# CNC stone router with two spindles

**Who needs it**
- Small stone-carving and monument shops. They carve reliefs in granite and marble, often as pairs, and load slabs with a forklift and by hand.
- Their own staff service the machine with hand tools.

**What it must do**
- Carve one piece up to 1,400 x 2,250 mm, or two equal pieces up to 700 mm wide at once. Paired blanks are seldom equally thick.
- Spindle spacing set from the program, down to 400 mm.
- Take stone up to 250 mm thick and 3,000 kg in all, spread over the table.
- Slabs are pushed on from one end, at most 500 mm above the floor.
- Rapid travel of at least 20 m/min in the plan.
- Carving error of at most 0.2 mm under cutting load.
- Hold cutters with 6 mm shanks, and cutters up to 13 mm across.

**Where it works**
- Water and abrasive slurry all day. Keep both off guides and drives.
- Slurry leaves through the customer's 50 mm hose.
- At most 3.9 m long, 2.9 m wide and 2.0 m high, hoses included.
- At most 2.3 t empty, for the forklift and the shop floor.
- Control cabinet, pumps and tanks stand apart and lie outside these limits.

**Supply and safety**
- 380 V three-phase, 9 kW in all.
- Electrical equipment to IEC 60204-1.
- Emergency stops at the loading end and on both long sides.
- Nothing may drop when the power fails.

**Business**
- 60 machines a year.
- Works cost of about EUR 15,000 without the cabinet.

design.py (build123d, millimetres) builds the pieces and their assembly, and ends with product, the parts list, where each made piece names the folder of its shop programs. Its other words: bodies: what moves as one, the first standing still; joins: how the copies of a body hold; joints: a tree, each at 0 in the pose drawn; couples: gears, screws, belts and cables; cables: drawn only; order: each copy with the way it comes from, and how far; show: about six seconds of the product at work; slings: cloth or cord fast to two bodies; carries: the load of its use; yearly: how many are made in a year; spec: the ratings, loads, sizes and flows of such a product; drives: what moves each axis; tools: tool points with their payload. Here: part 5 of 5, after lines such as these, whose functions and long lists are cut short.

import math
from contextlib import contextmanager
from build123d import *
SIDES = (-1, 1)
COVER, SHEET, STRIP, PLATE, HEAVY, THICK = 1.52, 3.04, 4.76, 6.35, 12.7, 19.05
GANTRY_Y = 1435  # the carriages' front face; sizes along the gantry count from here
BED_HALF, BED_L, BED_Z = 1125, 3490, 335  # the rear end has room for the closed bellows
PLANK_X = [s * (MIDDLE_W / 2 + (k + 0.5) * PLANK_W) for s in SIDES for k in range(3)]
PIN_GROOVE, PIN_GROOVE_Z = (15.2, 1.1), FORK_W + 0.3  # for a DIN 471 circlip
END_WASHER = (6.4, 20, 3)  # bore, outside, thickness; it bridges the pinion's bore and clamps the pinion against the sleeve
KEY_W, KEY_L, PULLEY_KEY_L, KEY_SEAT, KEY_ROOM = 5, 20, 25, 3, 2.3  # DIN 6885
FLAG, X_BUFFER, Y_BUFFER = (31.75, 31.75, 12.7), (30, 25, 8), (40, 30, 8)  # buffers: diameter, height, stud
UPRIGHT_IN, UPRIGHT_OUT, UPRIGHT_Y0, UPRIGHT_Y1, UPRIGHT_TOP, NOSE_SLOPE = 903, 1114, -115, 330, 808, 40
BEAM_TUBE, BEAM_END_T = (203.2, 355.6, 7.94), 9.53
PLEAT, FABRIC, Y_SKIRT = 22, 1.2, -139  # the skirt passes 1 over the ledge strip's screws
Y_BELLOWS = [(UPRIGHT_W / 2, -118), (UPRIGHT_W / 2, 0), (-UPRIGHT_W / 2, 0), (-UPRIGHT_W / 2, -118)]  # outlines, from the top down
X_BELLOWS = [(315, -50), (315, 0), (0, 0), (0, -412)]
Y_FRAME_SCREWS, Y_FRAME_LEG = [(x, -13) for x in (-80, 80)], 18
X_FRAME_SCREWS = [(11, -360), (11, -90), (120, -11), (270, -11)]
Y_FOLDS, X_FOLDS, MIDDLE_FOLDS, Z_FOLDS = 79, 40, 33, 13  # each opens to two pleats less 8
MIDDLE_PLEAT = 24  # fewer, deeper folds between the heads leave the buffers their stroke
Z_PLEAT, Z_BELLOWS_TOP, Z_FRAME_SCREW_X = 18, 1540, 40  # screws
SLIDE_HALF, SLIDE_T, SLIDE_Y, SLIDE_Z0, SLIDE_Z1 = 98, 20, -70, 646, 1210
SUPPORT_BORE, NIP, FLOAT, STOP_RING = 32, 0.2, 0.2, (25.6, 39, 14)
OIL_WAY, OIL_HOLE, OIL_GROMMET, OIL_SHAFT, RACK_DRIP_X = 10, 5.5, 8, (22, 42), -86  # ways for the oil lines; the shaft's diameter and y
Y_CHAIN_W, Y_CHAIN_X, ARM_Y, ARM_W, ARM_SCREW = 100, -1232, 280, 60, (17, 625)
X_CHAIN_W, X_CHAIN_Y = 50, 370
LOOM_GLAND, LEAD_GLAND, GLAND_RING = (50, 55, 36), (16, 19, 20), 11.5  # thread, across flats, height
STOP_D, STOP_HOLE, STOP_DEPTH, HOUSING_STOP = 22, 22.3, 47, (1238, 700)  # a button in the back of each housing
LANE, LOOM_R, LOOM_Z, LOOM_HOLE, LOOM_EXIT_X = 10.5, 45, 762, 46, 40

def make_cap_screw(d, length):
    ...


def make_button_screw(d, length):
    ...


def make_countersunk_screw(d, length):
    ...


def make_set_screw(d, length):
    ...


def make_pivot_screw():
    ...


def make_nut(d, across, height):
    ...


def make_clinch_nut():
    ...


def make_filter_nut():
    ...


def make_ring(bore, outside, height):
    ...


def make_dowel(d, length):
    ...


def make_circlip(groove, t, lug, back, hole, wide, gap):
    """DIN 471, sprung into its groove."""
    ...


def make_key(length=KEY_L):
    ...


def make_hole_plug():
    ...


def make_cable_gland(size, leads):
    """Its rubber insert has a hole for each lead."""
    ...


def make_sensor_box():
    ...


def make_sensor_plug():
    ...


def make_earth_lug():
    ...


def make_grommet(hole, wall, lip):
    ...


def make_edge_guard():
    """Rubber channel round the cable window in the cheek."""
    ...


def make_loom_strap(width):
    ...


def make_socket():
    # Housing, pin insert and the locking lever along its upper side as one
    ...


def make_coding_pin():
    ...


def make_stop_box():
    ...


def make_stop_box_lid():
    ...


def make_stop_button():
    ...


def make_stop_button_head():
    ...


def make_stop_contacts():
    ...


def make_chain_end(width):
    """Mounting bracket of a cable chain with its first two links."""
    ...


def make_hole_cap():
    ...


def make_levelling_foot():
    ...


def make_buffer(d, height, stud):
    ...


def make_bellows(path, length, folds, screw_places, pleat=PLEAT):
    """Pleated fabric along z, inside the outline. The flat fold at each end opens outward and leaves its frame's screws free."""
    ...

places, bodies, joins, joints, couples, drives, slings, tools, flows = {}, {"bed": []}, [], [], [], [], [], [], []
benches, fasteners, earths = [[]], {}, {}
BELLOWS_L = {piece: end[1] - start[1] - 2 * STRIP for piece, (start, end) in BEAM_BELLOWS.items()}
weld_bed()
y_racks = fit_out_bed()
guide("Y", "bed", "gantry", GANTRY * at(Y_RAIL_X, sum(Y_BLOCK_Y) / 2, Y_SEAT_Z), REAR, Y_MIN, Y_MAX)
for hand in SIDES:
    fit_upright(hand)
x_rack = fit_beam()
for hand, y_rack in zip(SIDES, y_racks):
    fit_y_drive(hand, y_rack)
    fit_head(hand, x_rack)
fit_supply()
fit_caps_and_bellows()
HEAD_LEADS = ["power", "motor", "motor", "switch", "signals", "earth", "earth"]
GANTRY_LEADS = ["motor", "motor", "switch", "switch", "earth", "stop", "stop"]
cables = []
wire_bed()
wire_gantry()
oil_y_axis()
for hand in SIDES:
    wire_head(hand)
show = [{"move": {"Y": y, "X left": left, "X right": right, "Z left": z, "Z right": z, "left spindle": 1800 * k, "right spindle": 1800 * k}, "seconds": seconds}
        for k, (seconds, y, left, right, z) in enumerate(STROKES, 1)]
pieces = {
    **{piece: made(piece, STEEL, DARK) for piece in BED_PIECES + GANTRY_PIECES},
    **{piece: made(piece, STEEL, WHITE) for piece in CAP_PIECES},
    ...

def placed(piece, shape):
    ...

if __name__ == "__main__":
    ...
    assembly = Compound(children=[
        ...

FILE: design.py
        *placed("Head gland", make_cable_gland(LOOM_GLAND, HEAD_LEADS)),  # Head gland
        *placed("Gantry gland", make_cable_gland(LOOM_GLAND, GANTRY_LEADS)),  # Gantry gland
        *placed("Loom gland nut", make_nut(LOOM_GLAND[0], 60, 6)),  # Loom gland nut
        *placed("Lead gland", make_cable_gland(LEAD_GLAND, ["stop"])),  # Lead gland
        *placed("Lead gland nut", make_nut(LEAD_GLAND[0], 22, 5)),  # Lead gland nut
        *placed("Sensor box", make_sensor_box()),  # Sensor box
        *placed("Sensor plug", make_sensor_plug()),  # Sensor plug
        *placed("Earth lug", make_earth_lug()),  # Earth lug
        *placed("Earth lock washer", make_ring(5.3, 10, 0.6)),  # Earth lock washer
        *placed("Grommet", make_grommet(LOOM_HOLE, BEAM_TUBE[2], 1.5)),  # Grommet
        *placed("Oil grommet", make_grommet(OIL_GROMMET, PLATE, 0.75)),  # Oil grommet
        *placed("Socket", make_socket()),  # Socket
        *placed("Coding pin", make_coding_pin()),  # Coding pin
        *placed("Stop box", make_stop_box()),  # Stop box
        *placed("Stop box lid", make_stop_box_lid()),  # Stop box lid
        *placed("Stop button", make_stop_button()),  # Stop button
        *placed("Stop button head", make_stop_button_head()),  # Stop button head
        *placed("Stop button nut", make_ring(STOP_D, 29, 6)),  # Stop button nut
        *placed("Stop contacts", make_stop_contacts()),  # Stop contacts
        *placed("Y chain end", make_chain_end(Y_CHAIN_W)),  # Y chain end
        *placed("X chain end", make_chain_end(X_CHAIN_W)),  # X chain end
        *placed("Levelling foot", make_levelling_foot()),  # Levelling foot
        *placed("X buffer", make_buffer(*X_BUFFER)),  # X buffer
        *placed("Y buffer", make_buffer(*Y_BUFFER)),  # Y buffer
        *placed("Stop ring", make_ring(*STOP_RING)),  # Stop ring
        *placed("Edge guard", make_edge_guard()),  # Edge guard
        *placed("X loom strap", make_loom_strap(3 * LANE)),  # X loom strap
        *placed("Y loom strap", make_loom_strap(Y_CHAIN_W - 4.5)),  # Y loom strap
        *placed("Y bellows", make_bellows([(x, Y_SKIRT if z else 0) for x, z in Y_BELLOWS], GANTRY_Y + UPRIGHT_Y0 - 2 * STRIP, Y_FOLDS, Y_FRAME_SCREWS)),  # Y bellows
        *placed("Rear bellows", make_bellows([(x, Y_SKIRT if z else 0) for x, z in Y_BELLOWS], BED_L - GANTRY_Y - UPRIGHT_Y1 - 2 * STRIP, Y_FOLDS, Y_FRAME_SCREWS)),  # Rear bellows
        *placed("Left bellows", make_bellows(X_BELLOWS, BELLOWS_L["Left bellows"], X_FOLDS, X_FRAME_SCREWS)),  # Left bellows
        *placed("Middle bellows", make_bellows(X_BELLOWS, BELLOWS_L["Middle bellows"], MIDDLE_FOLDS, X_FRAME_SCREWS, MIDDLE_PLEAT)),  # Middle bellows
        *placed("Right bellows", make_bellows(X_BELLOWS, BELLOWS_L["Right bellows"], X_FOLDS, X_FRAME_SCREWS)),  # Right bellows
        *placed("Z bellows", make_bellows([(-SLIDE_HALF, -Z_PLEAT / 2), (SLIDE_HALF, -Z_PLEAT / 2)], Z_BELLOWS_TOP - SLIDE_Z1 - 2 * STRIP, Z_FOLDS, [(s * Z_FRAME_SCREW_X, 0) for s in SIDES], Z_PLEAT)),  # Z bellows
        *placed("Key", make_key()),  # Key
        *placed("Pulley key", make_key(PULLEY_KEY_L)),  # Pulley key
        *placed("Hole cap", make_hole_cap()),  # Hole cap
        *placed("Hole plug", make_hole_plug()),  # Hole plug
        *placed("Shim ring", make_ring(15, 21, 1)),  # Shim ring
        *placed("End washer", make_ring(*END_WASHER)),  # End washer
        *placed("Pivot screw", make_pivot_screw()),  # Pivot screw
        *placed("Roller circlip", make_circlip(PIN_GROOVE[0], 1, 3.7, 2.2, 1.7, 3.4, 3.3)),  # Roller circlip
        *placed("Screw circlip", make_circlip(19, 1.2, 4, 2.6, 2, 4, 3.6)),  # Screw circlip
        *placed("Washer M6", make_ring(6.4, 12, 1.6)),  # Washer M6
        *placed("Washer M8", make_ring(8.4, 16, 1.6)),  # Washer M8
        *placed("Filter nut", make_filter_nut()),  # Filter nut
        *placed("Clinch nut", make_clinch_nut()),  # Clinch nut
        *placed("Jack nut", make_nut(8, 13, 4)),  # Jack nut
        *placed("Foot nut", make_nut(24, 36, 12)),  # Foot nut
        *placed("Lid dowel", make_dowel(5, 16)),  # Lid dowel
        *placed("Beam dowel", make_dowel(10, 30)),  # Beam dowel
        *placed("Button screw M4x8", make_button_screw(4, 8)),  # Button screw M4x8
        *placed("Button screw M4x16", make_button_screw(4, 16)),  # Button screw M4x16
        *placed("Button screw M4x40", make_button_screw(4, 40)),  # Button screw M4x40
        *placed("Button screw M5x8", make_button_screw(5, 8)),  # Button screw M5x8
        *placed("Button screw M5x10", make_button_screw(5, 10)),  # Button screw M5x10
        *placed("Button screw M5x12", make_button_screw(5, 12)),  # Button screw M5x12
        *placed("Button screw M6x12", make_button_screw(6, 12)),  # Button screw M6x12
        *placed("Button screw M6x16", make_button_screw(6, 16)),  # Button screw M6x16
        *placed("Cap screw M3x25", make_cap_screw(3, 25)),  # Cap screw M3x25
        *placed("Cap screw M4x10", make_cap_screw(4, 10)),  # Cap screw M4x10
        *placed("Cap screw M4x12", make_cap_screw(4, 12)),  # Cap screw M4x12
        *placed("Cap screw M5x16", make_cap_screw(5, 16)),  # Cap screw M5x16
        *placed("Cap screw M5x25", make_cap_screw(5, 25)),  # Cap screw M5x25
        *placed("Cap screw M6x12", make_cap_screw(6, 12)),  # Cap screw M6x12
        *placed("Cap screw M6x16", make_cap_screw(6, 16)),  # Cap screw M6x16
        *placed("Cap screw M6x20", make_cap_screw(6, 20)),  # Cap screw M6x20
        *placed("Cap screw M6x25", make_cap_screw(6, 25)),  # Cap screw M6x25
        *placed("Cap screw M6x45", make_cap_screw(6, 45)),  # Cap screw M6x45
        *placed("Cap screw M6x50", make_cap_screw(6, 50)),  # Cap screw M6x50
        *placed("Cap screw M8x25", make_cap_screw(8, 25)),  # Cap screw M8x25
        *placed("Cap screw M8x30", make_cap_screw(8, 30)),  # Cap screw M8x30
        *placed("Cap screw M8x45", make_cap_screw(8, 45)),  # Cap screw M8x45
        *placed("Cap screw M12x35", make_cap_screw(12, 35)),  # Cap screw M12x35
        *placed("Countersunk screw M5x10", make_countersunk_screw(5, 10)),  # Countersunk screw M5x10
        *placed("Countersunk screw M5x16", make_countersunk_screw(5, 16)),  # Countersunk screw M5x16
        *placed("Set screw M4x5", make_set_screw(4, 5)),  # Set screw M4x5
        *placed("Set screw M5x10", make_set_screw(5, 10)),  # Set screw M5x10
        *placed("Set screw M8x35", make_set_screw(8, 35)),  # Set screw M8x35
        *placed("Stainless button screw M4x30", make_button_screw(4, 30)),  # Stainless button screw M4x30
        *placed("Stainless button screw M6x12", make_button_screw(6, 12)),  # Stainless button screw M6x12
        *placed("Stainless cap screw M4x25", make_cap_screw(4, 25)),  # Stainless cap screw M4x25
        *placed("Stainless cap screw M5x30", make_cap_screw(5, 30)),  # Stainless cap screw M5x30
        *placed("Stainless cap screw M6x14", make_cap_screw(6, 14)),  # Stainless cap screw M6x14
        *placed("Stainless cap screw M8x30", make_cap_screw(8, 30)),  # Stainless cap screw M8x30
        *placed("Stainless cap screw M8x60", make_cap_screw(8, 60)),  # Stainless cap screw M8x60
    ])

product = {
    "name": "Dual-spindle CNC stone router",
    "yearly": 60,
    "pieces": pieces,
    "bodies": bodies,
    "joins": joins,
    "joints": joints,
    "couples": couples,
    "drives": drives,
    "tools": tools,
    "slings": slings,
    "cables": cables,
    "order": benches[0],
    "show": show,
    "carries": [{"on": [f"Facing-{k + 1}" for k in range(len(PLANK_X))] + ["Middle facing-1"], "newtons": 30000}],
    "spec": {"grams": 1_900_000, "volts": 380, "watts": 9000, "flows": flows},  # the mass is an estimate, without the cabinet
}
